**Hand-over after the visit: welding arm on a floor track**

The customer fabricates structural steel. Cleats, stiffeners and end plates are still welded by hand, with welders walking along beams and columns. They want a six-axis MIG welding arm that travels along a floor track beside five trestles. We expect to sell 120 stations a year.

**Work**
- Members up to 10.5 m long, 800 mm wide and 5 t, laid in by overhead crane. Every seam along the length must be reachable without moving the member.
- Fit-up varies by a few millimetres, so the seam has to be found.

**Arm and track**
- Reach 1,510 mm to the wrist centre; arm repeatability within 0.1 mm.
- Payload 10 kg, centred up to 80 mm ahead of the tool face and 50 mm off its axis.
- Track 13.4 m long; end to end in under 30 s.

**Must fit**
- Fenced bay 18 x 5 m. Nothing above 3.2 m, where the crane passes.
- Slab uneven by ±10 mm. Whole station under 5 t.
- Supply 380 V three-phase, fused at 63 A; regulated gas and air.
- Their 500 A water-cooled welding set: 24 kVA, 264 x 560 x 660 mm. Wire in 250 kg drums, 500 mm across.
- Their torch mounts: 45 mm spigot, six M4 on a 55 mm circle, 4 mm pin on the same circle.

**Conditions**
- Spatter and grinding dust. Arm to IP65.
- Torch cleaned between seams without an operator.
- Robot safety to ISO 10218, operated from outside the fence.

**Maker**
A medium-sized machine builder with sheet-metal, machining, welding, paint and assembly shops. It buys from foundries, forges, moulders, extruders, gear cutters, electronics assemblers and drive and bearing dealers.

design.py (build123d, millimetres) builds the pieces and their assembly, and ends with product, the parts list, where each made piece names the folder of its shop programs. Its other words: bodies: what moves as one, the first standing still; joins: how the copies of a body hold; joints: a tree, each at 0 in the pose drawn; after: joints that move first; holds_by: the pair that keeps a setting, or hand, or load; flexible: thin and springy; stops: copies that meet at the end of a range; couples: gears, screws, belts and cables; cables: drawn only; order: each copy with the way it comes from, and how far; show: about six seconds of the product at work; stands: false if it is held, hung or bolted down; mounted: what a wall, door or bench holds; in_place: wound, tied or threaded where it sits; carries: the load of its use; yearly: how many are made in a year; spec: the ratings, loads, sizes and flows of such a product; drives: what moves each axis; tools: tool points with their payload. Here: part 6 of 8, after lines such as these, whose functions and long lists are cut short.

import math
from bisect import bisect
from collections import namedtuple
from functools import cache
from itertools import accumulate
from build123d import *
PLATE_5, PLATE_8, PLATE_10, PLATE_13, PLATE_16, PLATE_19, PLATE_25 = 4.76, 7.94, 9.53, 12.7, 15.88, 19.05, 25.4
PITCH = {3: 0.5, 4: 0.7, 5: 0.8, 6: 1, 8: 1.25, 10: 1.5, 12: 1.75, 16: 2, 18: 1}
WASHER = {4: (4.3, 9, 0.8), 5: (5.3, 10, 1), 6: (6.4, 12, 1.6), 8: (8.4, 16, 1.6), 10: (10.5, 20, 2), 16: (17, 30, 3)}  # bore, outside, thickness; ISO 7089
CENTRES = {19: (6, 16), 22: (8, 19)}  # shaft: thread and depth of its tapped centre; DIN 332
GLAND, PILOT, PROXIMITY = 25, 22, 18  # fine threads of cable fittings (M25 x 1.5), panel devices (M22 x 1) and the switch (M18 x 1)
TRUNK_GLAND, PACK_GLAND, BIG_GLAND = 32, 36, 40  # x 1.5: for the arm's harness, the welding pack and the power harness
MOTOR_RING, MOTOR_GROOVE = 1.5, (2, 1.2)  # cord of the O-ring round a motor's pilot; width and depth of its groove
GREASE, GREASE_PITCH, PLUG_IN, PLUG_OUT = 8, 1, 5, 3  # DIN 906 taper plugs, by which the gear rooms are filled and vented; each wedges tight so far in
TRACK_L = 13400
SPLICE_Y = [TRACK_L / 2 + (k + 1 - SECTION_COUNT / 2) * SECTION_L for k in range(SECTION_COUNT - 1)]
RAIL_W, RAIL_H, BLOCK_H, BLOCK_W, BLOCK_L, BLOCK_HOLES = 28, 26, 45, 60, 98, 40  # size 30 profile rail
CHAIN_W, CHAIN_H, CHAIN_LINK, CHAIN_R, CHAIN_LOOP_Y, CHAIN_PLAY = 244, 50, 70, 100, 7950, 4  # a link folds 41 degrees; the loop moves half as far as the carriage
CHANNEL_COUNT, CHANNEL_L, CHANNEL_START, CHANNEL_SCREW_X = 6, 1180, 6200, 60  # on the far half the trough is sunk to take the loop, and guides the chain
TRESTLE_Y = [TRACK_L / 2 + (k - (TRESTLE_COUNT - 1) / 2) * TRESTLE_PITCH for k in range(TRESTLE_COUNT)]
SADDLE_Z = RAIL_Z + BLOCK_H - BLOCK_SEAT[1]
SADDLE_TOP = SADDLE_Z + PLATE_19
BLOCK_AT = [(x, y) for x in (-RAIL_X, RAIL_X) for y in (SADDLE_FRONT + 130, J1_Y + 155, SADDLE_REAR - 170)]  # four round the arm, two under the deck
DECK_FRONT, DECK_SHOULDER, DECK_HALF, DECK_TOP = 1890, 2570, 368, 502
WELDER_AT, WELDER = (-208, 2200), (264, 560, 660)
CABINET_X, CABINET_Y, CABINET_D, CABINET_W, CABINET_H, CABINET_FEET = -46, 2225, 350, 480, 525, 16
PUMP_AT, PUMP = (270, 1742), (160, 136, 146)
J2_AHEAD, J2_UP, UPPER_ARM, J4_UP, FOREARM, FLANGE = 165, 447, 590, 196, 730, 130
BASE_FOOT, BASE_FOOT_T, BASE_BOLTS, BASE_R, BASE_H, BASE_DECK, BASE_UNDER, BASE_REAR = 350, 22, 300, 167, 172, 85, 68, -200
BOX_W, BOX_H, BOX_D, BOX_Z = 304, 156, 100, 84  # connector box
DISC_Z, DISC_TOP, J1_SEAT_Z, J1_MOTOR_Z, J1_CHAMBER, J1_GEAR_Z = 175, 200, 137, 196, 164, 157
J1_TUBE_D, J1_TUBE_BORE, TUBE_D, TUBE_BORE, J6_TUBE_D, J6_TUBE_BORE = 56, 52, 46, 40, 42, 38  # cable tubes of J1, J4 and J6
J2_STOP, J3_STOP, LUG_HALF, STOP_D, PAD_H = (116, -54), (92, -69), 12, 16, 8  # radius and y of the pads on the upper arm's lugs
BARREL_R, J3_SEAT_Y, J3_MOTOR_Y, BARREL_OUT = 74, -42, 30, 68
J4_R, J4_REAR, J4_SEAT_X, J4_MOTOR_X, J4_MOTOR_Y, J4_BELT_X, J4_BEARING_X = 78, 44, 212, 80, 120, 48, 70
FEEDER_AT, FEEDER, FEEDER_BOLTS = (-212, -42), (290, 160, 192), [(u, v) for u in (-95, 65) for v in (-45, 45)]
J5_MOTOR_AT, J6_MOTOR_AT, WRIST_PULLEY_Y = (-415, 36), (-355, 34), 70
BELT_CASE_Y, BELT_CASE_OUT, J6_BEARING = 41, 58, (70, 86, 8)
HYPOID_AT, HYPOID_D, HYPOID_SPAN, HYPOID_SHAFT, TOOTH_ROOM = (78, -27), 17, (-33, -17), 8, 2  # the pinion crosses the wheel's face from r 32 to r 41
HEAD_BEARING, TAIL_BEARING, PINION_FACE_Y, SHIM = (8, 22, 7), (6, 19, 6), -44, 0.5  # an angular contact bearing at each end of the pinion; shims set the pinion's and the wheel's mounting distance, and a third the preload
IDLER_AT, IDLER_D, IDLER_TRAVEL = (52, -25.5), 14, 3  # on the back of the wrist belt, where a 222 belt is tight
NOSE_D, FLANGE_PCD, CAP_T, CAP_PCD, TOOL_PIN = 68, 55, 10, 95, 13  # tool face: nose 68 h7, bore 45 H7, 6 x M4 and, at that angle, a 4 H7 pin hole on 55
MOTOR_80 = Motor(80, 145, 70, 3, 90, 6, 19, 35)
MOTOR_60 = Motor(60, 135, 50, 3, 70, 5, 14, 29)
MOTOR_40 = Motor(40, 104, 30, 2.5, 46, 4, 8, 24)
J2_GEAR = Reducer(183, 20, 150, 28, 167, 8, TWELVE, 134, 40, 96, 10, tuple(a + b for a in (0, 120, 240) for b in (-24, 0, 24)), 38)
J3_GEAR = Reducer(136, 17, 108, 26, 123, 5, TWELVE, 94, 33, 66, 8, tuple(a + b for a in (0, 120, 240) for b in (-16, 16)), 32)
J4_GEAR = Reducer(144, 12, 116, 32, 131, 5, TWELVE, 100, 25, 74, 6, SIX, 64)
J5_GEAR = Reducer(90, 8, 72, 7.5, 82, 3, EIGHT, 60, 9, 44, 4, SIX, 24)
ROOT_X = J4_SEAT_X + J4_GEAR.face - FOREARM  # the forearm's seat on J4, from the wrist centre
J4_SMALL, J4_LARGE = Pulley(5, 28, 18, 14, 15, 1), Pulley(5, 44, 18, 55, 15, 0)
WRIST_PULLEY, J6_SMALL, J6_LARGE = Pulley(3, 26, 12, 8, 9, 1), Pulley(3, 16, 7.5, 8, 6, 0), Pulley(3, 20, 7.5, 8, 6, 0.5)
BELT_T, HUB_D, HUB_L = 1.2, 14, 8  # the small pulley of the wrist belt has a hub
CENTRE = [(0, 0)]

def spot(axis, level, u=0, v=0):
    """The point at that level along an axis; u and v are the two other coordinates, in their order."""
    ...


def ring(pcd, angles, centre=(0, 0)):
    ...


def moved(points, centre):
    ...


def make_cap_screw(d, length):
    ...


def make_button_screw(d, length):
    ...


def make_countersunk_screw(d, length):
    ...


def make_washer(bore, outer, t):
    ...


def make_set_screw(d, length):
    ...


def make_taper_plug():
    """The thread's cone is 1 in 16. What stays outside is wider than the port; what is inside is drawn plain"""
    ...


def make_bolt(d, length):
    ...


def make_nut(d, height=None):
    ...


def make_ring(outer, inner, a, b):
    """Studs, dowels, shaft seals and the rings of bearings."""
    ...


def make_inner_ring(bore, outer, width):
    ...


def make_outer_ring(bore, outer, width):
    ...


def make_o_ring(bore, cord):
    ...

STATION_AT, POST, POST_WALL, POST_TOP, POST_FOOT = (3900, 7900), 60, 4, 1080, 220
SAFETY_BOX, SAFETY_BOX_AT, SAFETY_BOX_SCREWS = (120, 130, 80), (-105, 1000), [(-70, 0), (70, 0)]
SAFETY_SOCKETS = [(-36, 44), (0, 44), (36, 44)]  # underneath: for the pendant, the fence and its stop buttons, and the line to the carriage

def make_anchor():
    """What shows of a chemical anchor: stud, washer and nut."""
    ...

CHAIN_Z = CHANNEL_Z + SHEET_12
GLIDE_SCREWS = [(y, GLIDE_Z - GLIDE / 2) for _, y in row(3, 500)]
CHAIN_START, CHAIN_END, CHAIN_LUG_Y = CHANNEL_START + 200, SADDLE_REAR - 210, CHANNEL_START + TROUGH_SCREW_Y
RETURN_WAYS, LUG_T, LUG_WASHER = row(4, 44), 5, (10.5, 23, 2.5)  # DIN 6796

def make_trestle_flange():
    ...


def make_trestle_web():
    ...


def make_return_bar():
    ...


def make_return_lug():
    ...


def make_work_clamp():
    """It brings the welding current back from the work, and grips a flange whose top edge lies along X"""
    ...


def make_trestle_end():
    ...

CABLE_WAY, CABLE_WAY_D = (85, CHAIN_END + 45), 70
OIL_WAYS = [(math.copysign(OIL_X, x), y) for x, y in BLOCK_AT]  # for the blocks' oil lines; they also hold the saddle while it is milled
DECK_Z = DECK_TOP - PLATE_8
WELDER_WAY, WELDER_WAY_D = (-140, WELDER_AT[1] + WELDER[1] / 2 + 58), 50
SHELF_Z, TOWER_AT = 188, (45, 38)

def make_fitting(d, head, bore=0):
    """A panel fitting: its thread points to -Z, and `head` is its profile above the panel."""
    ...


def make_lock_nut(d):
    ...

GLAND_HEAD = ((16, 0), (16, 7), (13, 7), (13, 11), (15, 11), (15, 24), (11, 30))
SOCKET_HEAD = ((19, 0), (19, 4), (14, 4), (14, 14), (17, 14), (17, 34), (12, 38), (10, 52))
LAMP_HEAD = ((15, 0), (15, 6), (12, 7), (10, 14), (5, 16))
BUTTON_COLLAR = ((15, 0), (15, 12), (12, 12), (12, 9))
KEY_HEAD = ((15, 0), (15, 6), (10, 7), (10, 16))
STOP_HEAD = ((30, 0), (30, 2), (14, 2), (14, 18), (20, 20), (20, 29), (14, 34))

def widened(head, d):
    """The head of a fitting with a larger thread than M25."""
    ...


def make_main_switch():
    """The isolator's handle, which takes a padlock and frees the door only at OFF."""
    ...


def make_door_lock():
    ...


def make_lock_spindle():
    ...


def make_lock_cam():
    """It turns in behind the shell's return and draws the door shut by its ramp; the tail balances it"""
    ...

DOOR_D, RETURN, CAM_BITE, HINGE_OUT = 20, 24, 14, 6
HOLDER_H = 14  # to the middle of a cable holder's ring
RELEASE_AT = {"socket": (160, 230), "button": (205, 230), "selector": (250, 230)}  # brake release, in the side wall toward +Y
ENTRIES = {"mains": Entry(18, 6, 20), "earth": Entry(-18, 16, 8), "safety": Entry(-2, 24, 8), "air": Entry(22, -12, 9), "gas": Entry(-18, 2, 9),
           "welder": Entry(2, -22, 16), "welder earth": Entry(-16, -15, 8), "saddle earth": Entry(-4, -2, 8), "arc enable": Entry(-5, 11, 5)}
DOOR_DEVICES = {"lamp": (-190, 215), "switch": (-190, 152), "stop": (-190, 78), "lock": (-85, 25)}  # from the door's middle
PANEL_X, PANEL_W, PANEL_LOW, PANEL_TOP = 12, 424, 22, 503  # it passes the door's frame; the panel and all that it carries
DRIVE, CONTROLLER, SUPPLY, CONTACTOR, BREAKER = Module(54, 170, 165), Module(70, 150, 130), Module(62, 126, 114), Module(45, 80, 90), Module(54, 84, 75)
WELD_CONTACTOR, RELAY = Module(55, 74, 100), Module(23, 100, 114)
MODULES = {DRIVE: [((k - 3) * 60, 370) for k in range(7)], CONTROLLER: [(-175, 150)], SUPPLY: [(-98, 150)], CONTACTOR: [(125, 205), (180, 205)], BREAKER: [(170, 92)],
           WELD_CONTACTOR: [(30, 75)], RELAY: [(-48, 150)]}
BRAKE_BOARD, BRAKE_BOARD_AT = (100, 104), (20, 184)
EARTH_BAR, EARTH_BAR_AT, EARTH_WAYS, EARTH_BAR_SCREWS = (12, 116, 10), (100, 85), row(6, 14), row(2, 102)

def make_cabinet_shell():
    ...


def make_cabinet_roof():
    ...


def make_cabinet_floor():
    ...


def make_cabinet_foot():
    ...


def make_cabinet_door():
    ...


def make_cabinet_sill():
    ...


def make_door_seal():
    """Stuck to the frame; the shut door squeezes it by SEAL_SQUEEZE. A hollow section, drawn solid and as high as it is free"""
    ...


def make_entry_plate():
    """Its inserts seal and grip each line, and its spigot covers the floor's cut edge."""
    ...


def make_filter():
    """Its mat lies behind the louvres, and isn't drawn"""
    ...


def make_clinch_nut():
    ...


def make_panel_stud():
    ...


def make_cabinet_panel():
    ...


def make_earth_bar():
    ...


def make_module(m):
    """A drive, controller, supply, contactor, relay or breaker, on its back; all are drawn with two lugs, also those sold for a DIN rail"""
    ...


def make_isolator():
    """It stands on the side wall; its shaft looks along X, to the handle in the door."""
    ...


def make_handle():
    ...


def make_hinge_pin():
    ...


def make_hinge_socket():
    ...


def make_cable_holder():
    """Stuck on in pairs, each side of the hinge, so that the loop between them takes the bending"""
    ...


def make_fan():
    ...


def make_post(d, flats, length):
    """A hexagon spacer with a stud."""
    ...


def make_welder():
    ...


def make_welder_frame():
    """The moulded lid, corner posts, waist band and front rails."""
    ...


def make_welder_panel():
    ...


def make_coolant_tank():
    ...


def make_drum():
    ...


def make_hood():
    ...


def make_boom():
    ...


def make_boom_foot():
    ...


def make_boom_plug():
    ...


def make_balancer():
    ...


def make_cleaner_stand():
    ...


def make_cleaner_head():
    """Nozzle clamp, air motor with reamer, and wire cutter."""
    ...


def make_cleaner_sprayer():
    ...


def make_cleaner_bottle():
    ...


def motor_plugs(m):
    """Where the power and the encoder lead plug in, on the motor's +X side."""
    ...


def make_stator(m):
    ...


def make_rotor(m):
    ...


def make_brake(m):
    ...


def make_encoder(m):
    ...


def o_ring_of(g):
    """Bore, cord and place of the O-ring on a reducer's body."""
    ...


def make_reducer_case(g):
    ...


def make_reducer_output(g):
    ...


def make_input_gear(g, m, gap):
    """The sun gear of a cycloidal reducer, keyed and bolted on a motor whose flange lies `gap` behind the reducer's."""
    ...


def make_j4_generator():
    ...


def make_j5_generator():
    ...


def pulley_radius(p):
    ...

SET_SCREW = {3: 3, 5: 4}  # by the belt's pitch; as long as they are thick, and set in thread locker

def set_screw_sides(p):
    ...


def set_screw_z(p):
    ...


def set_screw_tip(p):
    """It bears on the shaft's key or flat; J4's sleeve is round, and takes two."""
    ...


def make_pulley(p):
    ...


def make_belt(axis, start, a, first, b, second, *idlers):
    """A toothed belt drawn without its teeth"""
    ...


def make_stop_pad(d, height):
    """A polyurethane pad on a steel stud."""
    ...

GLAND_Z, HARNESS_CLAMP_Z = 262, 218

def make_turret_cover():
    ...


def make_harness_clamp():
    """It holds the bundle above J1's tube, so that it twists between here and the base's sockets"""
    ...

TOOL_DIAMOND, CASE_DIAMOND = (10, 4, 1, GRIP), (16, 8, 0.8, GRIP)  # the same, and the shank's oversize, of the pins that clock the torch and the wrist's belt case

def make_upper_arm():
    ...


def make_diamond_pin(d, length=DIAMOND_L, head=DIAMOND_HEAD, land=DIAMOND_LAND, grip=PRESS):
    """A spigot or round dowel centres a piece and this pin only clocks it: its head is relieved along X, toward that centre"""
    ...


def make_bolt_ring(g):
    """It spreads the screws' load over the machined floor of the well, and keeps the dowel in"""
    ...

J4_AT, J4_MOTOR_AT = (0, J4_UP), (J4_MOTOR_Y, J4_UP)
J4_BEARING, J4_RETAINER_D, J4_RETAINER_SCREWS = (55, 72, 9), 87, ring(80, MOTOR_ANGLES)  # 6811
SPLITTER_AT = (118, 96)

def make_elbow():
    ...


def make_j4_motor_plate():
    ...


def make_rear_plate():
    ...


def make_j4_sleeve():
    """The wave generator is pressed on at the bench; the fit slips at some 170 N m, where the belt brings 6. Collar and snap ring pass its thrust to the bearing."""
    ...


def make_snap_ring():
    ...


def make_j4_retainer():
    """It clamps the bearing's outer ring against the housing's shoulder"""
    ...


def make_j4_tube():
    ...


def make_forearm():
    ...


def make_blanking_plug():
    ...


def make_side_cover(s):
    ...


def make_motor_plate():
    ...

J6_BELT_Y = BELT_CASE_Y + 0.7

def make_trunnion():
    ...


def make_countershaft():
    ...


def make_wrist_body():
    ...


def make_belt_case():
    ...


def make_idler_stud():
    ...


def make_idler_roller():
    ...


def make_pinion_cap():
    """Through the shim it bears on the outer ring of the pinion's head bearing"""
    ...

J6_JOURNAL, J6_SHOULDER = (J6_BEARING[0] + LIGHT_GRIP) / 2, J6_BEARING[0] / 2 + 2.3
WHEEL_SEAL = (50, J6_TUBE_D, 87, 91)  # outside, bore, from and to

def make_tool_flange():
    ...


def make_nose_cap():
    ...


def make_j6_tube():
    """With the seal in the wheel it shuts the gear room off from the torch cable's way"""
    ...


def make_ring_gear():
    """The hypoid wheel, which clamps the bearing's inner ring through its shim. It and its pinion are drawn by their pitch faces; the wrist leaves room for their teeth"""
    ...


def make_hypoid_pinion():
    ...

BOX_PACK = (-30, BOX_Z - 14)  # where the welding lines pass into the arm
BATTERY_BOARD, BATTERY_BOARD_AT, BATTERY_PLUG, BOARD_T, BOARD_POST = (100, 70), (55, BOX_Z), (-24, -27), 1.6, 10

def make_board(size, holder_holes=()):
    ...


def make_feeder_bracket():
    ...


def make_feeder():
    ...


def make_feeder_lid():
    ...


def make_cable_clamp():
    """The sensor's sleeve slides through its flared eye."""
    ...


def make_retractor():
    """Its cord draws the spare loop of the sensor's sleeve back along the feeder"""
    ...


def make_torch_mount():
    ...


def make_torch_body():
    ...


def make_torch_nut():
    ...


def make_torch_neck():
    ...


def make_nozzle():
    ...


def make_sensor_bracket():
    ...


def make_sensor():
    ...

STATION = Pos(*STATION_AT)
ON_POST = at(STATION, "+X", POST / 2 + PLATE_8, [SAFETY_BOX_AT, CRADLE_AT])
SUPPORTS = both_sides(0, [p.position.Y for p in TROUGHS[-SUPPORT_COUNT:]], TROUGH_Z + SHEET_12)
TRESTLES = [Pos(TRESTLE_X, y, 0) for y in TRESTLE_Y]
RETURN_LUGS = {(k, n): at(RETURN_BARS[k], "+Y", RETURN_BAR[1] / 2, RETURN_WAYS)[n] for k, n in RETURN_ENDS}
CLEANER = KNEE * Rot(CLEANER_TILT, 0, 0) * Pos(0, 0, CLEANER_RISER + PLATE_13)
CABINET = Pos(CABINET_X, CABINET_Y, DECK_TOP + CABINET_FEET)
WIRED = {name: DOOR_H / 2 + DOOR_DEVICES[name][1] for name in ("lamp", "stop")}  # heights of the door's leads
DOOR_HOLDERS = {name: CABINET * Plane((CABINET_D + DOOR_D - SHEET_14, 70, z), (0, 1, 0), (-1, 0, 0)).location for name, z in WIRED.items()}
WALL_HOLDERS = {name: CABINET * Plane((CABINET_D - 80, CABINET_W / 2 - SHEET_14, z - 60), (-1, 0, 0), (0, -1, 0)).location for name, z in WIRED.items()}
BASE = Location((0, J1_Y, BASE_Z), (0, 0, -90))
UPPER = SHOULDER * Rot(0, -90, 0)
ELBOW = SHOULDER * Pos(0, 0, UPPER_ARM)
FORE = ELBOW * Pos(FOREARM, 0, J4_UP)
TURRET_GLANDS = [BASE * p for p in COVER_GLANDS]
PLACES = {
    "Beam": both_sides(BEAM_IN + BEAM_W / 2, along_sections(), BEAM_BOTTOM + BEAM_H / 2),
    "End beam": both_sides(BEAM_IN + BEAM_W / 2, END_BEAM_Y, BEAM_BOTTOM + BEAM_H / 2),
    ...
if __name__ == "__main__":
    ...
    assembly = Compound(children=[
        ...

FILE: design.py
        *[p * make_taper_plug() for p in PLACES["Turret grease plug"]],  # Turret grease plug
        *[p * make_harness_clamp() for p in PLACES["Harness clamp"]],  # Harness clamp
        *[p * make_cap_screw(5, 14) for p in PLACES["Harness clamp screw"]],  # Harness clamp screw
        *[p * make_turret_cover() for p in PLACES["Turret cover"]],  # Turret cover
        *[p * make_fitting(GLAND, GLAND_HEAD, 17) for p in PLACES["Harness gland"]],  # Harness gland
        *[p * make_cap_screw(5, 16) for p in PLACES["Turret cover screw"]],  # Turret cover screw
        *[p * make_fitting(PACK_GLAND, widened(GLAND_HEAD, PACK_GLAND), 31) for p in PLACES["Pack gland"]],  # Pack gland
        *[p * make_fitting(TRUNK_GLAND, widened(GLAND_HEAD, TRUNK_GLAND), 24) for p in PLACES["Conduit gland"]],  # Conduit gland
        *[p * make_upper_arm() for p in PLACES["Upper arm"]],  # Upper arm
        *[p * make_stop_pad(6, PAD_H) for p in PLACES["Stop pad"]],  # Stop pad
        *[p * make_diamond_pin(J2_GEAR.out_screw) for p in PLACES["J2 dowel"]],  # J2 dowel
        *[p * make_bolt_ring(J2_GEAR) for p in PLACES["J2 bolt ring"]],  # J2 bolt ring
        *[p * make_cap_screw(10, 45) for p in PLACES["J2 output screw"]],  # J2 output screw
        *[p * make_elbow() for p in PLACES["Elbow housing"]],  # Elbow housing
        *[p * make_reducer_case(J3_GEAR) for p in PLACES["J3 reducer case"]],  # J3 reducer case
        *[p * make_reducer_output(J3_GEAR) for p in PLACES["J3 reducer output"]],  # J3 reducer output
        *[p * make_input_gear(J3_GEAR, MOTOR_80, J3_MOTOR_Y - J3_SEAT_Y) for p in PLACES["J3 reducer input"]],  # J3 reducer input
        *[p * make_o_ring(*o_ring_of(J3_GEAR)[:2]) for p in PLACES["J3 O-ring"]],  # J3 O-ring
        *[p * make_cap_screw(5, 30) for p in PLACES["J3 case screw"]],  # J3 case screw
        *[p * make_o_ring(MOTOR_80.pilot, MOTOR_RING) for p in PLACES["J3 motor O-ring"]],  # J3 motor O-ring
        *[p * make_taper_plug() for p in PLACES["Elbow grease plug"]],  # Elbow grease plug
        *[p * make_stator(MOTOR_80) for p in PLACES["J3 stator"]],  # J3 stator
        *[p * make_rotor(MOTOR_80) for p in PLACES["J3 rotor"]],  # J3 rotor

        *[p * make_brake(MOTOR_80) for p in PLACES["J3 brake"]],  # J3 brake
        *[p * make_encoder(MOTOR_80) for p in PLACES["J3 encoder"]],  # J3 encoder
        *[p * make_cap_screw(6, 60) for p in PLACES["J3 input screw"]],  # J3 input screw
        *[p * make_cap_screw(6, 20) for p in PLACES["J3 motor screw"]],  # J3 motor screw
        *[p * make_reducer_case(J4_GEAR) for p in PLACES["J4 reducer case"]],  # J4 reducer case
        *[p * make_reducer_output(J4_GEAR) for p in PLACES["J4 reducer output"]],  # J4 reducer output
        *[p * make_j4_generator() for p in PLACES["J4 reducer input"]],  # J4 reducer input
        *[p * make_o_ring(*o_ring_of(J4_GEAR)[:2]) for p in PLACES["J4 O-ring"]],  # J4 O-ring
        *[p * make_cap_screw(5, 25) for p in PLACES["J4 case screw"]],  # J4 case screw
        *[p * make_j4_sleeve() for p in PLACES["J4 sleeve"]],  # J4 sleeve
        *[p * make_inner_ring(*J4_BEARING) for p in PLACES["J4 bearing inner ring"]],  # J4 bearing inner ring
        *[p * make_outer_ring(*J4_BEARING) for p in PLACES["J4 bearing outer ring"]],  # J4 bearing outer ring
        *[p * make_snap_ring() for p in PLACES["J4 snap ring"]],  # J4 snap ring
        *[p * make_j4_retainer() for p in PLACES["J4 retainer"]],  # J4 retainer
        *[p * make_button_screw(3, 8) for p in PLACES["J4 retainer screw"]],  # J4 retainer screw
        *[p * make_pulley(J4_LARGE) for p in PLACES["J4 pulley"]],  # J4 pulley
        *[p * make_set_screw(4, 4) for p in PLACES["J4 pulley screw"]],  # J4 pulley screw
        *[p * make_j4_motor_plate() for p in PLACES["J4 motor plate"]],  # J4 motor plate
        *[p * make_stator(MOTOR_60) for p in PLACES["J4 stator"]],  # J4 stator
        *[p * make_rotor(MOTOR_60) for p in PLACES["J4 rotor"]],  # J4 rotor
        *[p * make_brake(MOTOR_60) for p in PLACES["J4 brake"]],  # J4 brake
        *[p * make_encoder(MOTOR_60) for p in PLACES["J4 encoder"]],  # J4 encoder
        *[p * make_cap_screw(5, 14) for p in PLACES["J4 motor screw"]],  # J4 motor screw
        *[p * make_pulley(J4_SMALL) for p in PLACES["J4 motor pulley"]],  # J4 motor pulley
        *[p * make_set_screw(4, 4) for p in PLACES["J4 motor pulley screw"]],  # J4 motor pulley screw
        *[p * make_washer(*WASHER[5]) for p in PLACES["J4 plate washer"]],  # J4 plate washer
        *[p * make_cap_screw(5, 16) for p in PLACES["J4 plate screw"]],  # J4 plate screw
        *[p * make_belt("X", J4_BELT_X, J4_MOTOR_AT, J4_SMALL, J4_AT, J4_LARGE) for p in PLACES["J4 belt"]],  # J4 belt
        *[p * make_j4_tube() for p in PLACES["J4 cable tube"]],  # J4 cable tube
        *[p * make_rear_plate() for p in PLACES["Rear plate"]],  # Rear plate
        *[p * make_cap_screw(4, 16) for p in PLACES["Rear plate screw"]],  # Rear plate screw
        *[p * make_ring(58, TUBE_D, 0, 6) for p in PLACES["J4 tube seal"]],  # J4 tube seal
        *[p * make_fitting(GLAND, SOCKET_HEAD) for p in PLACES["Harness splitter"]],  # Harness splitter
        *[p * make_lock_nut(GLAND) for p in PLACES["Harness splitter nut"]],  # Harness splitter nut
        *[p * make_diamond_pin(J3_GEAR.out_screw) for p in PLACES["J3 dowel"]],  # J3 dowel
        *[p * make_bolt_ring(J3_GEAR) for p in PLACES["J3 bolt ring"]],  # J3 bolt ring
        *[p * make_cap_screw(8, 40) for p in PLACES["J3 output screw"]],  # J3 output screw
        *[p * make_forearm() for p in PLACES["Forearm"]],  # Forearm
        *[p * make_blanking_plug() for p in PLACES["Blanking plug"]],  # Blanking plug
        *[p * make_cap_screw(6, 35) for p in PLACES["J4 output screw"]],  # J4 output screw
        *[p * make_wrist_body() for p in PLACES["Wrist body"]],  # Wrist body
        *[p * make_j6_tube() for p in PLACES["J6 cable tube"]],  # J6 cable tube
        *[p * make_ring(14, HYPOID_SHAFT, 0, 4) for p in PLACES["Pinion seal"]],  # Pinion seal
        *[p * make_hypoid_pinion() for p in PLACES["Hypoid pinion"]],  # Hypoid pinion
        *[p * make_inner_ring(*HEAD_BEARING) for p in PLACES["Pinion bearing inner ring"]],  # Pinion bearing inner ring
        *[p * make_outer_ring(*HEAD_BEARING) for p in PLACES["Pinion bearing outer ring"]],  # Pinion bearing outer ring
        *[p * make_washer(17, HEAD_BEARING[1] - 0.2, SHIM) for p in PLACES["Pinion shim"]],  # Pinion shim
        *[p * make_pinion_cap() for p in PLACES["Pinion cap"]],  # Pinion cap
        *[p * make_countersunk_screw(3, 8) for p in PLACES["Pinion cap screw"]],  # Pinion cap screw
        *[p * make_pulley(J6_LARGE) for p in PLACES["Hypoid pulley"]],  # Hypoid pulley
        *[p * make_set_screw(3, 3) for p in PLACES["Hypoid pulley screw"]],  # Hypoid pulley screw
        *[p * make_inner_ring(*TAIL_BEARING) for p in PLACES["Tail bearing inner ring"]],  # Tail bearing inner ring
        *[p * make_outer_ring(*TAIL_BEARING) for p in PLACES["Tail bearing outer ring"]],  # Tail bearing outer ring
        *[p * make_washer(15, TAIL_BEARING[1] - 0.2, SHIM) for p in PLACES["Tail shim"]],  # Tail shim
        *[p * make_belt("Y", J6_BELT_Y, (0, 0), J6_SMALL, HYPOID_AT, J6_LARGE, IDLER_AT) for p in PLACES["J6 wrist belt"]],  # J6 wrist belt
        *[p * make_belt_case() for p in PLACES["Belt case"]],  # Belt case
        *[p * make_idler_stud() for p in PLACES["Idler stud"]],  # Idler stud
        *[p * make_idler_roller() for p in PLACES["Idler roller"]],  # Idler roller
        *[p * make_button_screw(5, 12) for p in PLACES["Idler screw"]],  # Idler screw
        *[p * make_ring(3, 0, 0, 16) for p in PLACES["Belt case dowel"]],  # Belt case dowel
        *[p * make_diamond_pin(3, *CASE_DIAMOND) for p in PLACES["Belt case diamond pin"]],  # Belt case diamond pin
        *[p * make_cap_screw(4, 20) for p in PLACES["Belt case screw"]],  # Belt case screw
        *[p * make_inner_ring(30, 42, 7) for p in PLACES["J5 bearing inner ring"]],  # J5 bearing inner ring
        *[p * make_outer_ring(30, 42, 7) for p in PLACES["J5 bearing outer ring"]],  # J5 bearing outer ring
        *[p * make_tool_flange() for p in PLACES["Tool flange"]],  # Tool flange
        *[p * make_inner_ring(*J6_BEARING) for p in PLACES["J6 bearing inner ring"]],  # J6 bearing inner ring
        *[p * make_outer_ring(*J6_BEARING) for p in PLACES["J6 bearing outer ring"]],  # J6 bearing outer ring
        *[p * make_washer(J6_BEARING[0] + 0.2, 2 * J6_SHOULDER, SHIM) for p in PLACES["Wheel shim"]],  # Wheel shim
        *[p * make_ring_gear() for p in PLACES["Hypoid wheel"]],  # Hypoid wheel
        *[p * make_ring(*WHEEL_SEAL) for p in PLACES["Wheel seal"]],  # Wheel seal
        *[p * make_cap_screw(4, 30) for p in PLACES["Hypoid wheel screw"]],  # Hypoid wheel screw
        *[p * make_diamond_pin(4, *TOOL_DIAMOND) for p in PLACES["Tool pin"]],  # Tool pin
        *[p * make_nose_cap() for p in PLACES["Nose cap"]],  # Nose cap
        *[p * make_cap_screw(3, 16) for p in PLACES["Nose cap screw"]],  # Nose cap screw
        *[p * make_ring(78, NOSE_D, 0, 5) for p in PLACES["J6 seal"]],  # J6 seal
        *[p * make_taper_plug() for p in PLACES["Wrist grease plug"]],  # Wrist grease plug
        *[p * make_reducer_case(J5_GEAR) for p in PLACES["J5 reducer case"]],  # J5 reducer case
        *[p * make_reducer_output(J5_GEAR) for p in PLACES["J5 reducer output"]],  # J5 reducer output
        *[p * make_j5_generator() for p in PLACES["J5 reducer input"]],  # J5 reducer input
        *[p * make_cap_screw(3, 16) for p in PLACES["J5 case screw"]],  # J5 case screw
        *[p * make_cap_screw(4, 20) for p in PLACES["J5 output screw"]],  # J5 output screw
        *[p * make_pulley(WRIST_PULLEY) for p in PLACES["J5 pulley"]],  # J5 pulley
        *[p * make_set_screw(3, 3) for p in PLACES["J5 pulley screw"]],  # J5 pulley screw
        *[p * make_trunnion() for p in PLACES["Trunnion"]],  # Trunnion
        *[p * make_inner_ring(8, 16, 5) for p in PLACES["Inner shaft bearing inner ring"]],  # Inner shaft bearing inner ring
        *[p * make_outer_ring(8, 16, 5) for p in PLACES["Inner shaft bearing outer ring"]],  # Inner shaft bearing outer ring
        *[p * make_countershaft() for p in PLACES["Countershaft"]],  # Countershaft
        *[p * make_inner_ring(8, 16, 5) for p in PLACES["Outer shaft bearing inner ring"]],  # Outer shaft bearing inner ring
        *[p * make_outer_ring(8, 16, 5) for p in PLACES["Outer shaft bearing outer ring"]],  # Outer shaft bearing outer ring
        *[p * make_pulley(J6_SMALL) for p in PLACES["Inner shaft pulley"]],  # Inner shaft pulley
        *[p * make_set_screw(3, 3) for p in PLACES["Inner shaft pulley screw"]],  # Inner shaft pulley screw
        *[p * make_set_screw(4, 4) for p in PLACES["Key way plug"]],  # Key way plug
        *[p * make_button_screw(4, 10) for p in PLACES["Trunnion screw"]],  # Trunnion screw
        *[p * make_pulley(WRIST_PULLEY) for p in PLACES["Outer shaft pulley"]],  # Outer shaft pulley
        *[p * make_set_screw(3, 3) for p in PLACES["Outer shaft pulley screw"]],  # Outer shaft pulley screw
        *[p * make_motor_plate() for p in PLACES["J5 motor plate"]],  # J5 motor plate
        *[p * make_stator(MOTOR_40) for p in PLACES["J5 stator"]],  # J5 stator
        *[p * make_rotor(MOTOR_40) for p in PLACES["J5 rotor"]],  # J5 rotor
        *[p * make_brake(MOTOR_40) for p in PLACES["J5 brake"]],  # J5 brake
        *[p * make_encoder(MOTOR_40) for p in PLACES["J5 encoder"]],  # J5 encoder
        *[p * make_cap_screw(4, 10) for p in PLACES["J5 motor screw"]],  # J5 motor screw
        *[p * make_pulley(WRIST_PULLEY) for p in PLACES["J5 motor pulley"]],  # J5 motor pulley
        *[p * make_set_screw(3, 3) for p in PLACES["J5 motor pulley screw"]],  # J5 motor pulley screw
        *[p * make_washer(*WASHER[4]) for p in PLACES["J5 plate washer"]],  # J5 plate washer
        *[p * make_cap_screw(4, 12) for p in PLACES["J5 plate screw"]],  # J5 plate screw
        *[p * make_belt("Y", -WRIST_PULLEY_Y - WRIST_PULLEY.width, J5_MOTOR_AT, WRIST_PULLEY, (0, 0), WRIST_PULLEY) for p in PLACES["J5 belt"]],  # J5 belt
        *[p * make_side_cover(-1) for p in PLACES["J5 side cover"]],  # J5 side cover
        *[p * make_cap_screw(4, 16) for p in PLACES["J5 cover screw"]],  # J5 cover screw
        *[p * make_motor_plate() for p in PLACES["J6 motor plate"]],  # J6 motor plate
        *[p * make_stator(MOTOR_40) for p in PLACES["J6 stator"]],  # J6 stator
        *[p * make_rotor(MOTOR_40) for p in PLACES["J6 rotor"]],  # J6 rotor
        *[p * make_brake(MOTOR_40) for p in PLACES["J6 brake"]],  # J6 brake
        *[p * make_encoder(MOTOR_40) for p in PLACES["J6 encoder"]],  # J6 encoder
        *[p * make_cap_screw(4, 10) for p in PLACES["J6 motor screw"]],  # J6 motor screw
        *[p * make_pulley(WRIST_PULLEY) for p in PLACES["J6 motor pulley"]],  # J6 motor pulley
        *[p * make_set_screw(3, 3) for p in PLACES["J6 motor pulley screw"]],  # J6 motor pulley screw
        *[p * make_washer(*WASHER[4]) for p in PLACES["J6 plate washer"]],  # J6 plate washer
        *[p * make_cap_screw(4, 12) for p in PLACES["J6 plate screw"]],  # J6 plate screw
        *[p * make_belt("Y", WRIST_PULLEY_Y, J6_MOTOR_AT, WRIST_PULLEY, (0, 0), WRIST_PULLEY) for p in PLACES["J6 belt"]],  # J6 belt
        *[p * make_side_cover(1) for p in PLACES["J6 side cover"]],  # J6 side cover
        *[p * make_cap_screw(4, 16) for p in PLACES["J6 cover screw"]],  # J6 cover screw
        *[p * make_torch_mount() for p in PLACES["Torch mount"]],  # Torch mount
        *[p * make_torch_body() for p in PLACES["Torch body"]],  # Torch body
        *[p * make_torch_nut() for p in PLACES["Torch nut"]],  # Torch nut
        *[p * make_torch_neck() for p in PLACES["Torch neck"]],  # Torch neck
        *[p * make_nozzle() for p in PLACES["Nozzle"]],  # Nozzle
        *[p * make_cap_screw(4, 16) for p in PLACES["Torch screw"]],  # Torch screw
        *[p * make_sensor_bracket() for p in PLACES["Sensor bracket"]],  # Sensor bracket
        *[p * make_sensor() for p in PLACES["Seam sensor"]],  # Seam sensor
        *[p * make_cap_screw(4, 10) for p in PLACES["Sensor screw"]],  # Sensor screw
        *[p * make_cap_screw(5, 12) for p in PLACES["Sensor bracket screw"]],  # Sensor bracket screw
        *[p * make_cable_clamp() for p in PLACES["Cable clamp"]],  # Cable clamp
        *[p * make_cap_screw(5, 12) for p in PLACES["Clamp screw"]],  # Clamp screw
        *[p * make_feeder_bracket() for p in PLACES["Feeder bracket"]],  # Feeder bracket
        *[p * make_cap_screw(8, 20) for p in PLACES["Feeder bracket screw"]],  # Feeder bracket screw
        *[p * make_feeder() for p in PLACES["Feeder"]],  # Feeder
        *[p * make_feeder_lid() for p in PLACES["Feeder lid"]],  # Feeder lid
        *[p * make_cap_screw(6, 20) for p in PLACES["Feeder screw"]],  # Feeder screw
        *[p * make_retractor() for p in PLACES["Retractor"]],  # Retractor
        *[p * make_cabinet_floor() for p in PLACES["Cabinet floor"]],  # Cabinet floor
        *[p * make_cabinet_foot() for p in PLACES["Cabinet foot"]],  # Cabinet foot
        *[p * make_cabinet_panel() for p in PLACES["Cabinet panel"]],  # Cabinet panel
        *[p * make_cabinet_shell() for p in PLACES["Cabinet shell"]],  # Cabinet shell
        *[p * make_cabinet_roof() for p in PLACES["Cabinet roof"]],  # Cabinet roof
        *[p * make_cabinet_sill() for p in PLACES["Cabinet sill"]],  # Cabinet sill
        *[p * make_panel_stud() for p in PLACES["Panel stud"]],  # Panel stud
        *[p * make_nut(8) for p in PLACES["Panel nut"]],  # Panel nut
        *[p * make_entry_plate() for p in PLACES["Entry plate"]],  # Entry plate
        *[p * make_button_screw(5, 12) for p in PLACES["Entry plate screw"]],  # Entry plate screw
        *[p * make_handle() for p in PLACES["Handle"]],  # Handle
        *[p * make_button_screw(5, 8) for p in PLACES["Handle screw"]],  # Handle screw
        *[p * make_fitting(GLAND, GLAND_HEAD, 17) for p in PLACES["Cabinet gland"]],  # Cabinet gland
        *[p * make_lock_nut(GLAND) for p in PLACES["Cabinet gland nut"]],  # Cabinet gland nut
        *[p * make_fitting(BIG_GLAND, widened(GLAND_HEAD, BIG_GLAND), 28) for p in PLACES["Power gland"]],  # Power gland
        *[p * make_lock_nut(BIG_GLAND) for p in PLACES["Power gland nut"]],  # Power gland nut
        *[p * make_fan() for p in PLACES["Fan"]],  # Fan
        *[p * make_clinch_nut() for p in PLACES["Outlet nut"]],  # Outlet nut
        *[p * make_filter() for p in PLACES["Air filter"]],  # Air filter
        *[p * make_button_screw(4, 12) for p in PLACES["Fan screw"]],  # Fan screw
        *[p * make_fitting(PILOT, LAMP_HEAD) for p in PLACES["Release socket"]],  # Release socket
        *[p * make_fitting(PILOT, BUTTON_COLLAR) for p in PLACES["Release button"]],  # Release button
        *[p * make_fitting(PILOT, KEY_HEAD) for p in PLACES["Release selector"]],  # Release selector
        *[p * make_lock_nut(PILOT) for p in PLACES["Release nut"]],  # Release nut
        *[p * make_module(BREAKER) for p in PLACES["Breaker"]],  # Breaker
        *[p * make_module(DRIVE) for p in PLACES["Servo drive"]],  # Servo drive
        *[p * make_module(CONTROLLER) for p in PLACES["Controller"]],  # Controller
        *[p * make_module(SUPPLY) for p in PLACES["Power supply"]],  # Power supply
        *[p * make_module(CONTACTOR) for p in PLACES["Contactor"]],  # Contactor
        *[p * make_module(WELD_CONTACTOR) for p in PLACES["Welder contactor"]],  # Welder contactor
        *[p * make_module(RELAY) for p in PLACES["Safety relay"]],  # Safety relay
        *[p * make_cap_screw(4, 8) for p in PLACES["Module screw"]],  # Module screw
        *[p * make_isolator() for p in PLACES["Isolator"]],  # Isolator
        *[p * make_button_screw(5, 10) for p in PLACES["Isolator screw"]],  # Isolator screw
        *[p * make_earth_bar() for p in PLACES["Earth bar"]],  # Earth bar
        *[p * make_washer(*WASHER[5]) for p in PLACES["Earth washer"]],  # Earth washer
        *[p * make_cap_screw(5, 16) for p in PLACES["Earth screw"]],  # Earth screw
        *[p * make_post(3, 5.5, BOARD_POST) for p in PLACES["Board post"]],  # Board post
        *[p * make_board(BRAKE_BOARD) for p in PLACES["Brake board"]],  # Brake board
        *[p * make_button_screw(3, 6) for p in PLACES["Brake board screw"]],  # Brake board screw
        *[p * make_cable_holder() for p in PLACES["Wall cable holder"]],  # Wall cable holder
        *[p * make_cabinet_door() for p in PLACES["Cabinet door"]],  # Cabinet door
        *[p * make_hinge_pin() for p in PLACES["Hinge pin"]],  # Hinge pin
        *[p * make_hinge_socket() for p in PLACES["Hinge socket"]],  # Hinge socket
        *[p * make_cable_holder() for p in PLACES["Door cable holder"]],  # Door cable holder
        *[p * make_door_seal() for p in PLACES["Door seal"]],  # Door seal
        *[p * make_ring(5, 0, 0, 15) for p in PLACES["Door earth stud"]],  # Door earth stud
        *[p * make_washer(*WASHER[5]) for p in PLACES["Door earth washer"]],  # Door earth washer
        *[p * make_nut(5) for p in PLACES["Door earth nut"]],  # Door earth nut
        *[p * make_fitting(PILOT, LAMP_HEAD) for p in PLACES["Lamp"]],  # Lamp
        *[p * make_lock_nut(PILOT) for p in PLACES["Lamp nut"]],  # Lamp nut
        *[p * make_main_switch() for p in PLACES["Main switch"]],  # Main switch
        *[p * make_lock_nut(PILOT) for p in PLACES["Main switch nut"]],  # Main switch nut
        *[p * make_fitting(PILOT, STOP_HEAD) for p in PLACES["Stop button"]],  # Stop button
        *[p * make_lock_nut(PILOT) for p in PLACES["Stop button nut"]],  # Stop button nut
        *[p * make_door_lock() for p in PLACES["Door lock"]],  # Door lock
        *[p * make_lock_spindle() for p in PLACES["Lock spindle"]],  # Lock spindle
        *[p * make_lock_nut(PILOT) for p in PLACES["Door lock nut"]],  # Door lock nut
        *[p * make_lock_cam() for p in PLACES["Lock cam"]],  # Lock cam
        *[p * make_washer(*WASHER[5]) for p in PLACES["Cam washer"]],  # Cam washer
        *[p * make_cap_screw(5, 10) for p in PLACES["Cam screw"]],  # Cam screw
        *[p * make_cap_screw(8, 25) for p in PLACES["Cabinet screw"]],  # Cabinet screw
        *[p * make_welder() for p in PLACES["Welder"]],  # Welder
        *[p * make_welder_frame() for p in PLACES["Welder frame"]],  # Welder frame
        *[p * make_welder_panel() for p in PLACES["Welder panel"]],  # Welder panel
        *[p * make_coolant_tank() for p in PLACES["Coolant tank"]],  # Coolant tank
        *[p * make_cap_screw(8, 12) for p in PLACES["Welder screw"]],  # Welder screw
        *[p * make_boom_foot() for p in PLACES["Boom foot"]],  # Boom foot
        *[p * make_boom() for p in PLACES["Boom"]],  # Boom
        *[p * make_button_screw(6, 16) for p in PLACES["Boom screw"]],  # Boom screw
        *[p * make_balancer() for p in PLACES["Balancer"]],  # Balancer
        *[p * make_boom_plug() for p in PLACES["Boom plug"]],  # Boom plug
        *[p * make_drum() for p in PLACES["Wire drum"]],  # Wire drum
        *[p * make_hood() for p in PLACES["Drum hood"]],  # Drum hood
        *[p * make_cleaner_stand() for p in PLACES["Cleaner stand"]],  # Cleaner stand
        *[p * make_cleaner_head() for p in PLACES["Cleaner head"]],  # Cleaner head
        *[p * make_cleaner_sprayer() for p in PLACES["Cleaner sprayer"]],  # Cleaner sprayer
        *[p * make_cleaner_bottle() for p in PLACES["Cleaner bottle"]],  # Cleaner bottle
        *[p * make_cap_screw(8, 20) for p in PLACES["Cleaner screw"]],  # Cleaner screw
        *[p * make_trestle_flange() for p in PLACES["Lower flange"]],  # Lower flange
        *[p * make_trestle_web() for p in PLACES["Trestle web"]],  # Trestle web
        *[p * make_trestle_flange() for p in PLACES["Upper flange"]],  # Upper flange
        *[p * make_trestle_end() for p in PLACES["Trestle end"]],  # Trestle end
        *[p * make_anchor() for p in PLACES["Trestle anchor"]],  # Trestle anchor
        *[p * make_return_bar() for p in PLACES["Return bar"]],  # Return bar
        *[p * make_return_lug() for p in PLACES["Return lug"]],  # Return lug
        *[p * make_washer(*LUG_WASHER) for p in PLACES["Return lug washer"]],  # Return lug washer
        *[p * make_bolt(10, 25) for p in PLACES["Return lug screw"]],  # Return lug screw
        *[p * make_work_clamp() for p in PLACES["Work clamp"]],  # Work clamp
    ])

# ---------------------------------------------------------------- the product
S235, DC01, C45, GEAR_STEEL, IRON = "mild steel S235", "steel DC01", "steel C45", "case-hardening steel 16MnCr5", "ductile iron"
S355, A356, AL6061, AL5052 = "structural steel S355", "aluminium A356", "aluminium 6061-T6", "aluminium 5052-H32"
RED, GREY, DARK, BLACK, RED_PLASTIC, STEEL_BRIGHT = "#d81f40 paint", "#505153 paint", "#3a3b3e paint", "#1c1c1e paint", "#d81f40 plastic", "steel"
SERVO = "AC servo motor, 400 V, {} frame, {}, up to 4,500 rpm, IP65 with shaft seal and plugs, with 24 V brake and absolute encoder"
SERVO_130, SERVO_80 = SERVO.format(130, "1.5 kW, 7.2 N m"), SERVO.format(80, "1 kW, 3.2 N m")
SERVO_60, SERVO_40 = SERVO.format(60, "400 W, 1.27 N m"), SERVO.format(40, "150 W, 0.48 N m")
GUIDE, PLANETARY = "profile rail guide, size 30", "planetary gearbox, size 115, 25:1"
RACK_SET = "rack and pinion set, module 3: hardened racks 29 x 29, keyed pinion of 20 teeth, felt oiling wheel"
CHAIN = "closed energy chain 244 x 50, pitch 70, radius 100, with mains, earth and work return in single cores to 13 mm, safety line, gas and air"
UP, DOWN, LEFT, RIGHT, FRONT, BACK = (0, 0, 1), (0, 0, -1), (-1, 0, 0), (1, 0, 0), (0, -1, 0), (0, 1, 0)  # in a piece's own axes


def made(folder, material, finish):
    return {"folder": folder, "material": material, "finish": finish}


def standard(name, finish="blackened steel"):
    return {"bought": name, "finish": finish}


def bought(name, finish, material, grams, threads=None):
    return {"bought": name, "finish": finish, "material": material, "grams": grams, **({"threads": threads} if threads else {})}


def male(d, pitch, a, b):
    return [{"male": True, "d": d, "pitch": pitch, "from": [0, 0, a], "to": [0, 0, b]}]


def female(points, d, a, b, pitch=None, axis="Z"):
    return [{"male": False, "d": d, "pitch": pitch or PITCH[d], "from": list(spot(axis, a, *p)), "to": list(spot(axis, b, *p))} for p in points]


def output_threads(g):
    return female(ring(g.out_pcd, g.out_angles), g.out_screw, g.face - 2.2 * g.out_screw, g.face)


def tapped_centre(m):
    d, depth = CENTRES[m.shaft]
    return female(CENTRE, d, m.shaft_l - depth, m.shaft_l)


def set_screw_hole(p):
    return [t for side in set_screw_sides(p) for t in female([(0, set_screw_z(p))], SET_SCREW[p.pitch], set_screw_tip(p), HUB_D / 2 if p is J6_SMALL else pulley_radius(p), axis=side)]


TAPER_PLUG = bought("taper plug DIN 906 M8 x 1, precoated with thread sealant", "zinc steel", "steel", 2.3, male(GREASE, GREASE_PITCH, 0, -PLUG_IN))
PANEL_WASHERS = slice(1, None)  # the first lies under the saddle's earth screw


def each(*names):
    return [f"{name}-{k + 1}" for name in names for k in range(len(PLACES[name]))]


def pairs(a, b, how):
    """Joins each copy of a to the copy of b that has its number, or to the only one."""
    return [[copy, each(b)[k % len(PLACES[b])], how] for k, copy in enumerate(each(a))]


def section_of(place):
    return bisect(SPLICE_Y, (place * Pos(0, 1, 0)).position.Y)


def in_section(k, *names):
    return [(copy, p) for name in names for copy, p in zip(each(name), PLACES[name]) if section_of(p) == k]


def beam_under(place):
    return next(copy for copy, p in in_section(section_of(place), "Beam", "End beam") if p.position.X * place.position.X > 0)


def point(frame, *xyz):
    return [round(v, 3) for v in (frame * Pos(*xyz)).position]


def way(frame, *xyz):
    return [round(v, 5) + 0 for v in ((frame * Pos(*xyz)).position - frame.position).normalized()]


def put(name, side, travel, singly=False, only=slice(None)):
    """Steps for a piece's copies, which come from that side of their own; those that come the same way go together."""
    steps = {}
    for copy, place in zip(each(name)[only], PLACES[name][only]):
        steps.setdefault(copy if singly else tuple(way(place, *side)), {"put": [], "from": way(place, *side), "travel": travel})["put"].append(copy)
    return list(steps.values())


def together(names, side, travel):
    return [{"put": [f"{name}-{k + 1}" for name in names], "from": way(place, *side), "travel": travel} for k, place in enumerate(PLACES[names[0]])]


def set_in(group, like, side, travel):
    return {"put": ["@" + group], "from": way(PLACES[like][0], *side), "travel": travel}


def frame_section(k):
    """One welded section of the track's frame is built aside, and pushed against the one before."""
    parts = ((("Beam", "End beam"), UP, 300), (("Cross member", "Low member"), UP, 300), (("Splice plate", "End plate"), FRONT, 100), (("Rail pad", "End rail pad"), UP, 300),
             (("Rack pad", "End rack pad"), UP, 300), (("Flag",), UP, 300), (("Foot plate",), RIGHT, 100), (("Gusset",), RIGHT, 100))
    steps = [{"put": [copy], "from": way(p, *side), "travel": travel} for names, side, travel in parts for copy, p in in_section(k, *names)]
    return [{"group": f"section {k + 1}", "steps": steps}, {"put": [f"@section {k + 1}"], "from": list(BACK), "travel": 100}]


def chain_support(k):
    screws = each("Glide bar screw")[(k - 1) * len(GLIDE_SCREWS):k * len(GLIDE_SCREWS)]
    steps = [{"put": [f"Chain support-{k}"]}, {"put": [f"Glide bar-{k}"], "from": list(UP), "travel": 50}, {"put": screws, "from": way(SUPPORTS[k - 1], *RIGHT), "travel": 14}]
    return [{"group": f"chain support {k}", "steps": steps}, {"put": [f"@chain support {k}"], "from": list(UP), "travel": 150}]


def hinge(name, parent, child, frame, axis=UP, span=None):
    return {"name": name, "type": "hinge", "on": parent, "moves": child, "at": point(frame, 0, 0, 0), "axis": way(frame, *axis), **({"range": span} if span else {})}


def geared(follows, drive, ratio, a, b, **more):
    return {"follows": follows, "drive": drive, "ratio": ratio, "between": [a + "-1", b + "-1"], **more}


def belted(follows, drive, a, b, belt):
    return {"follows": follows, "drive": drive, "between": [a + "-1", b + "-1"], "belt": belt + "-1"}


def drive(joint, motor, rated, peak, speed, **more):
    return {"joint": joint, "by": [f"{motor} stator-1", f"{motor} rotor-1"], "rated": rated, "peak": peak, "speed": speed, "brake": True, **more}


def leg(on_body, frame, *points):
    return [[on_body, point(frame, *p)] for p in points]


def cable(d, *legs, finish="black rubber"):
    """A cable through the points of its legs; at each it runs from the one before toward the one after."""
    stops = [stop for part in legs for stop in part]
    at = [Vector(p) for _, p in stops]
    runs = [(b - a).normalized() for a, b in zip(at, at[1:])]
    ways = [runs[0], *((a + b).normalized() for a, b in zip(runs, runs[1:])), runs[-1]]
    return {"d": d, "finish": finish, "through": [[*stop, [round(v, 4) for v in w]] for stop, w in zip(stops, ways)]}


def deck(*points):
    return leg("carriage", Pos(), *points)


def inside(*points):
    return leg("carriage", CABINET, *points)


def plug(on_body, motor, m, k, lead=22):
    """The last stretch into a motor's power (0) or encoder (1) plug."""
    x, y, z = motor_plugs(m)[k]
    return leg(on_body, motor, (x + lead, y, z), (x, y, z))


def terminal(m, k, end, shift=0):
    """The first stretch from a module's upper (1) or lower (-1) plug."""
    x, (u, v) = PANEL_X + PLATE_5 + m.d, MODULES[m][k]
    return inside((x, u + shift, v + end * m.h / 4), (x + 25, u + shift, v + end * m.h / 4))


def device(name):
    """From a device along the inside of the door, and from holder to holder in a loop that lets it open."""
    x, y, z = CABINET_D + DOOR_D - 26, DOOR_DEVICES[name][0], WIRED[name]
    along = leg("door", CABINET, (x, y, z), (x - 20, y + 30, z), (x - 16, -20, z)) + leg("door", DOOR_HOLDERS[name], *[(u, 0, HOLDER_H) for u in (-40, 0, 16)])
    return along + inside((CABINET_D - 30, 160, z - 110)) + leg("carriage", WALL_HOLDERS[name], *[(u, 0, HOLDER_H) for u in (-18, 0, 18)])


def brake_board(u, v):
    x, (y, z) = PANEL_X + PLATE_5 + BOARD_POST + BOARD_T, BRAKE_BOARD_AT
    return inside((x + 1, y + u, z + v), (x + 150, y + u, z + v))


def gland(at, u=0, v=0):
    """Out of the cabinet through one of its glands."""
    return inside(*[(at[0] + u, y - CABINET_W / 2, at[1] + v) for y in (60, 28, -22, -42)])


def turret_gland(k, u=0, v=0):
    return leg("turret", TURRET_GLANDS[k], (u, v, -34), (u, v, 18), (u, v, 40))


def riser(u, v):
    """Up from the energy chain's moving end."""
    return deck(*[(CABLE_WAY[0] + u, CABLE_WAY[1] + v, z) for z in (SADDLE_Z, SADDLE_TOP + 4)])


def entry(name, chain=True):
    """Up through the deck and the entry plate into the cabinet."""
    u, v, _ = ENTRIES[name]
    return riser(u, v) * chain + deck(*[(CABLE_WAY[0] + u, CABLE_WAY[1] + v, z) for z in (DECK_Z - 10, DECK_TOP + 8, DECK_TOP + 38, DECK_TOP + 46)])


def earth_bar(k):
    """The first stretch from one of its terminals."""
    y, z = moved(EARTH_WAYS, EARTH_BAR_AT)[k]
    return inside(*[(PANEL_X + PLATE_5 + EARTH_BAR[2] + out, y, z) for out in (4, 36)])


def release(name, shift=0):
    """The first stretch from a device of the brake release."""
    x, z = RELEASE_AT[name]
    return inside(*[(x + shift, CABINET_W / 2 - back, z) for back in (26, 40)])

def up_j1(socket, x, u):
    """From a socket of the connector box under the base's deck, and up the cable tube at the place x, u."""
    y, z = socket
    low = leg("carriage", BASE, (BASE_REAR - BOX_D + 26, y, z), (-250, y + 4, z - 6), (-206, 2 * u - 6, 44), (-150, 1.5 * u, 32 - x / 2), (x - 45, u, 26 - x / 2), (x - 8, u, 42), (x, u, 80))
    return low + leg("turret", BASE, (x, u, DISC_TOP - 10), (x, u, HARNESS_CLAMP_Z + 8))


def to_pack(line):
    """The last stretch of a welding line, into the junction on the connector box."""
    u, v = line.packed
    return leg("carriage", BASE, *[(BASE_REAR - BOX_D - out, BOX_PACK[0] + k * u, BOX_PACK[1] + k * v + up) for out, k, up in ((130, 2, 24), (52, 1, 0))])


def pack_in_base(line):
    """A welding line lies loose from the junction, up J1's tube and round its motor, to the gland where the pack's sleeve begins."""
    (u, v), (x, y), z = line.packed, line.in_tube, line.level
    low = leg("carriage", BASE, (BASE_REAR - BOX_D + 26, BOX_PACK[0] + u, BOX_PACK[1] + v), (-205, y - 22, 43 + v / 2), (-130, y - 4, 24 - x / 4), (x - 62, y, 13 - x / 8), (x - 18, y, 28), (x, y, 72), (x, y, 120))
    high = leg("turret", BASE, (x, y, DISC_TOP - 24), (x, y, HARNESS_CLAMP_Z), (x / 2 - 4, y + 16, z / 4 + 188), (-36, 72, z / 2 + 138), (-96, 84, z + 4), (-160, 66, z), (u - 216, 32, z / 2 + 130), (u - 237, -20, GLAND_Z + v))
    return low + high + turret_gland(0, u, v)[:1]


def off_the_chain(x, d):
    """From the energy chain's fixed end, under the last high cross member to the floor."""
    return leg("track", Pos(), *[(x, y, z) for y, z in ((CHAIN_START, CHAIN_Z + CHAIN_H / 2), (CHANNEL_START + 40, CHAIN_Z + CHAIN_H / 2), (CHANNEL_START - 50, 128), (CHANNEL_START - 160, 56), (CHANNEL_START - 270, d / 2 + 5))])


def turned_back(x, d, r):
    """Round on the floor, and along it to the far end."""
    y = CHANNEL_START - 340
    return off_the_chain(x, d) + leg("track", Pos(), *[(*p, d / 2 + 1) for p in (*ring(2 * abs(r), [270 - a * r / abs(r) for a in (90, 45, 0, -45, -90)], (x + r, y)), (x + 2 * r, y + 150), (x + 2 * r, y + 500), (x + 2 * r, TRACK_L - 500), (x + 2 * r, TRACK_L - 200))])


def to_lug(k, n):
    """From the floor, round the end of a trestle to the lug on that way of its bar."""
    return leg("track", TRESTLES[k], (-20, 160 + 22 * n, CURRENT.d / 2 + 3), (70, 100 + 14 * n, 32 + 26 * n)) + leg("track", RETURN_LUGS[k, n], (-110, 0, 20), (-55, 0, 11.5))


def round_to_lug(k, n):
    """The same, for a lead that comes along under the right beam."""
    return leg("track", Pos(), *[(x, TRESTLE_Y[k] + y, CURRENT.d / 2 + 1) for x, y in ((290 - 11 * n, -700), (290 - 11 * n, -100), (322 - 10 * n, 110 + 20 * n), (430, 190 + 22 * n))]) + to_lug(k, n)


def across_the_floor():
    """Out under the right beam and over the work return, between two trestles to the post, and up it."""
    y = STATION_AT[1] + SAFETY_BOX_AT[0] - 40
    out = leg("track", Pos(), (200, y - 400, 5), (215, y - 110, 12), (305, y - 20, 28), (430, y, 8), (700, y, 5))
    side = -POST / 2 - 6
    return out + leg("track", STATION, (-400, y - STATION_AT[1], 5), (-170, y - STATION_AT[1], 6), (-70, -100, 50), (-10, side - 12, 170), *[(0, side, z) for z in (260, 330, 560, 620)], (10, side - 16, 690), (50, -115, 780))


def to_safety_box(k):
    u, out = SAFETY_SOCKETS[k]
    return leg("track", ON_POST[0], *[(u, -SAFETY_BOX[1] / 2 - down, out) for down in (56, 16)])


def oil_line(k):
    """From the pump's distributor over the saddle, down through it and into the side of a guide block."""
    (x, y), (block_x, _), z = OIL_WAYS[k], BLOCK_AT[k], SADDLE_TOP
    s, ahead, start = math.copysign(1, x), math.copysign(1, y - PUMP_AT[1]), PUMP_AT[1] + 8 * k - 10
    between = (0.88 * x, 1450 - 8 * k if ahead < 0 else 2200, z + 10)
    return deck((PUMP_AT[0] - PUMP[0] / 2, start, z + 30), (150 - 6 * k, start + 25 * ahead, z + 20), *[(0.3 * x + 20, 1500, z + 8)] * (s < 0 > ahead), *[between] * (abs(between[1] - y) > 100), (x - 4 * s, y - 44 * ahead, z + 24), (x, y - 10 * ahead, z + 22),
                (x, y, z), (x, y, SADDLE_Z + 2), (x + 8 * s, y, SADDLE_Z - 14), (x + 30 * s, y, SADDLE_Z - 18), (block_x - s * BLOCK_W / 2, y, SADDLE_Z - 18))


def through_grommet(u, v):
    x, y = WELDER_WAY
    return deck((x + u + 6, y + v - 24, DECK_Z - 48), (x + u, y + v, DECK_Z), (x + u, y + v, DECK_TOP + 30))


def to_welder(v):
    """Up through the deck, into the welder's back."""
    y = WELDER_WAY[1]
    return through_grommet(v, 0) + deck((-154 + 2 * v, y + 10, 590), (-172 + 3 * v, y - 8, 642), (-176 + 3 * v, WELDER_REAR, 668))


def to_cleaner(u):
    return deck((178 + u, 1600, 410), (200 + u, 1400, 402), (190 + u, 1130, 402), (92 + u, 1010, 416), (72 + u, 740, 500)) + leg("carriage", CLEANER, (84, 85 + 2 * u, 50), (45, 85 + 2 * u, 60))


def up_arm(z):
    """In at the upper arm's lower well, through its hollow and out at the upper one."""
    return leg("upper arm", UPPER, (-30, -192, 92 + 2 * z), (30, -172, 32 + 1.4 * z), (96, -138, z), (165, -134, z), (290, -152, z), (420, -142, z), (486, -158, z), (560, -200, z))


def through_j4(y, z):
    return leg("elbow", ELBOW, (J4_REAR - 32, y, J4_UP + z), (J4_REAR, y, J4_UP + z)) + leg("forearm", FORE, (ROOT_X - 100, y, z), (ROOT_X + 20, y, z))


SPLITTER = leg("elbow", ELBOW, (SPLITTER_AT[0], 18, SPLITTER_AT[1]), (SPLITTER_AT[0], 50, SPLITTER_AT[1]))
BEHIND_J4 = leg("elbow", ELBOW, (96, 88, 108), (24, 78, 128))
WELDER_FRONT, WELDER_REAR = WELDER_AT[1] - WELDER[1] / 2, WELDER_AT[1] + WELDER[1] / 2
TOWER = (PUMP_AT[0] + TOWER_AT[0], PUMP_AT[1] + TOWER_AT[1], SADDLE_TOP + SHELF_Z)
FEEDER_FRONT = FEEDER_AT[0] + FEEDER[0] / 2
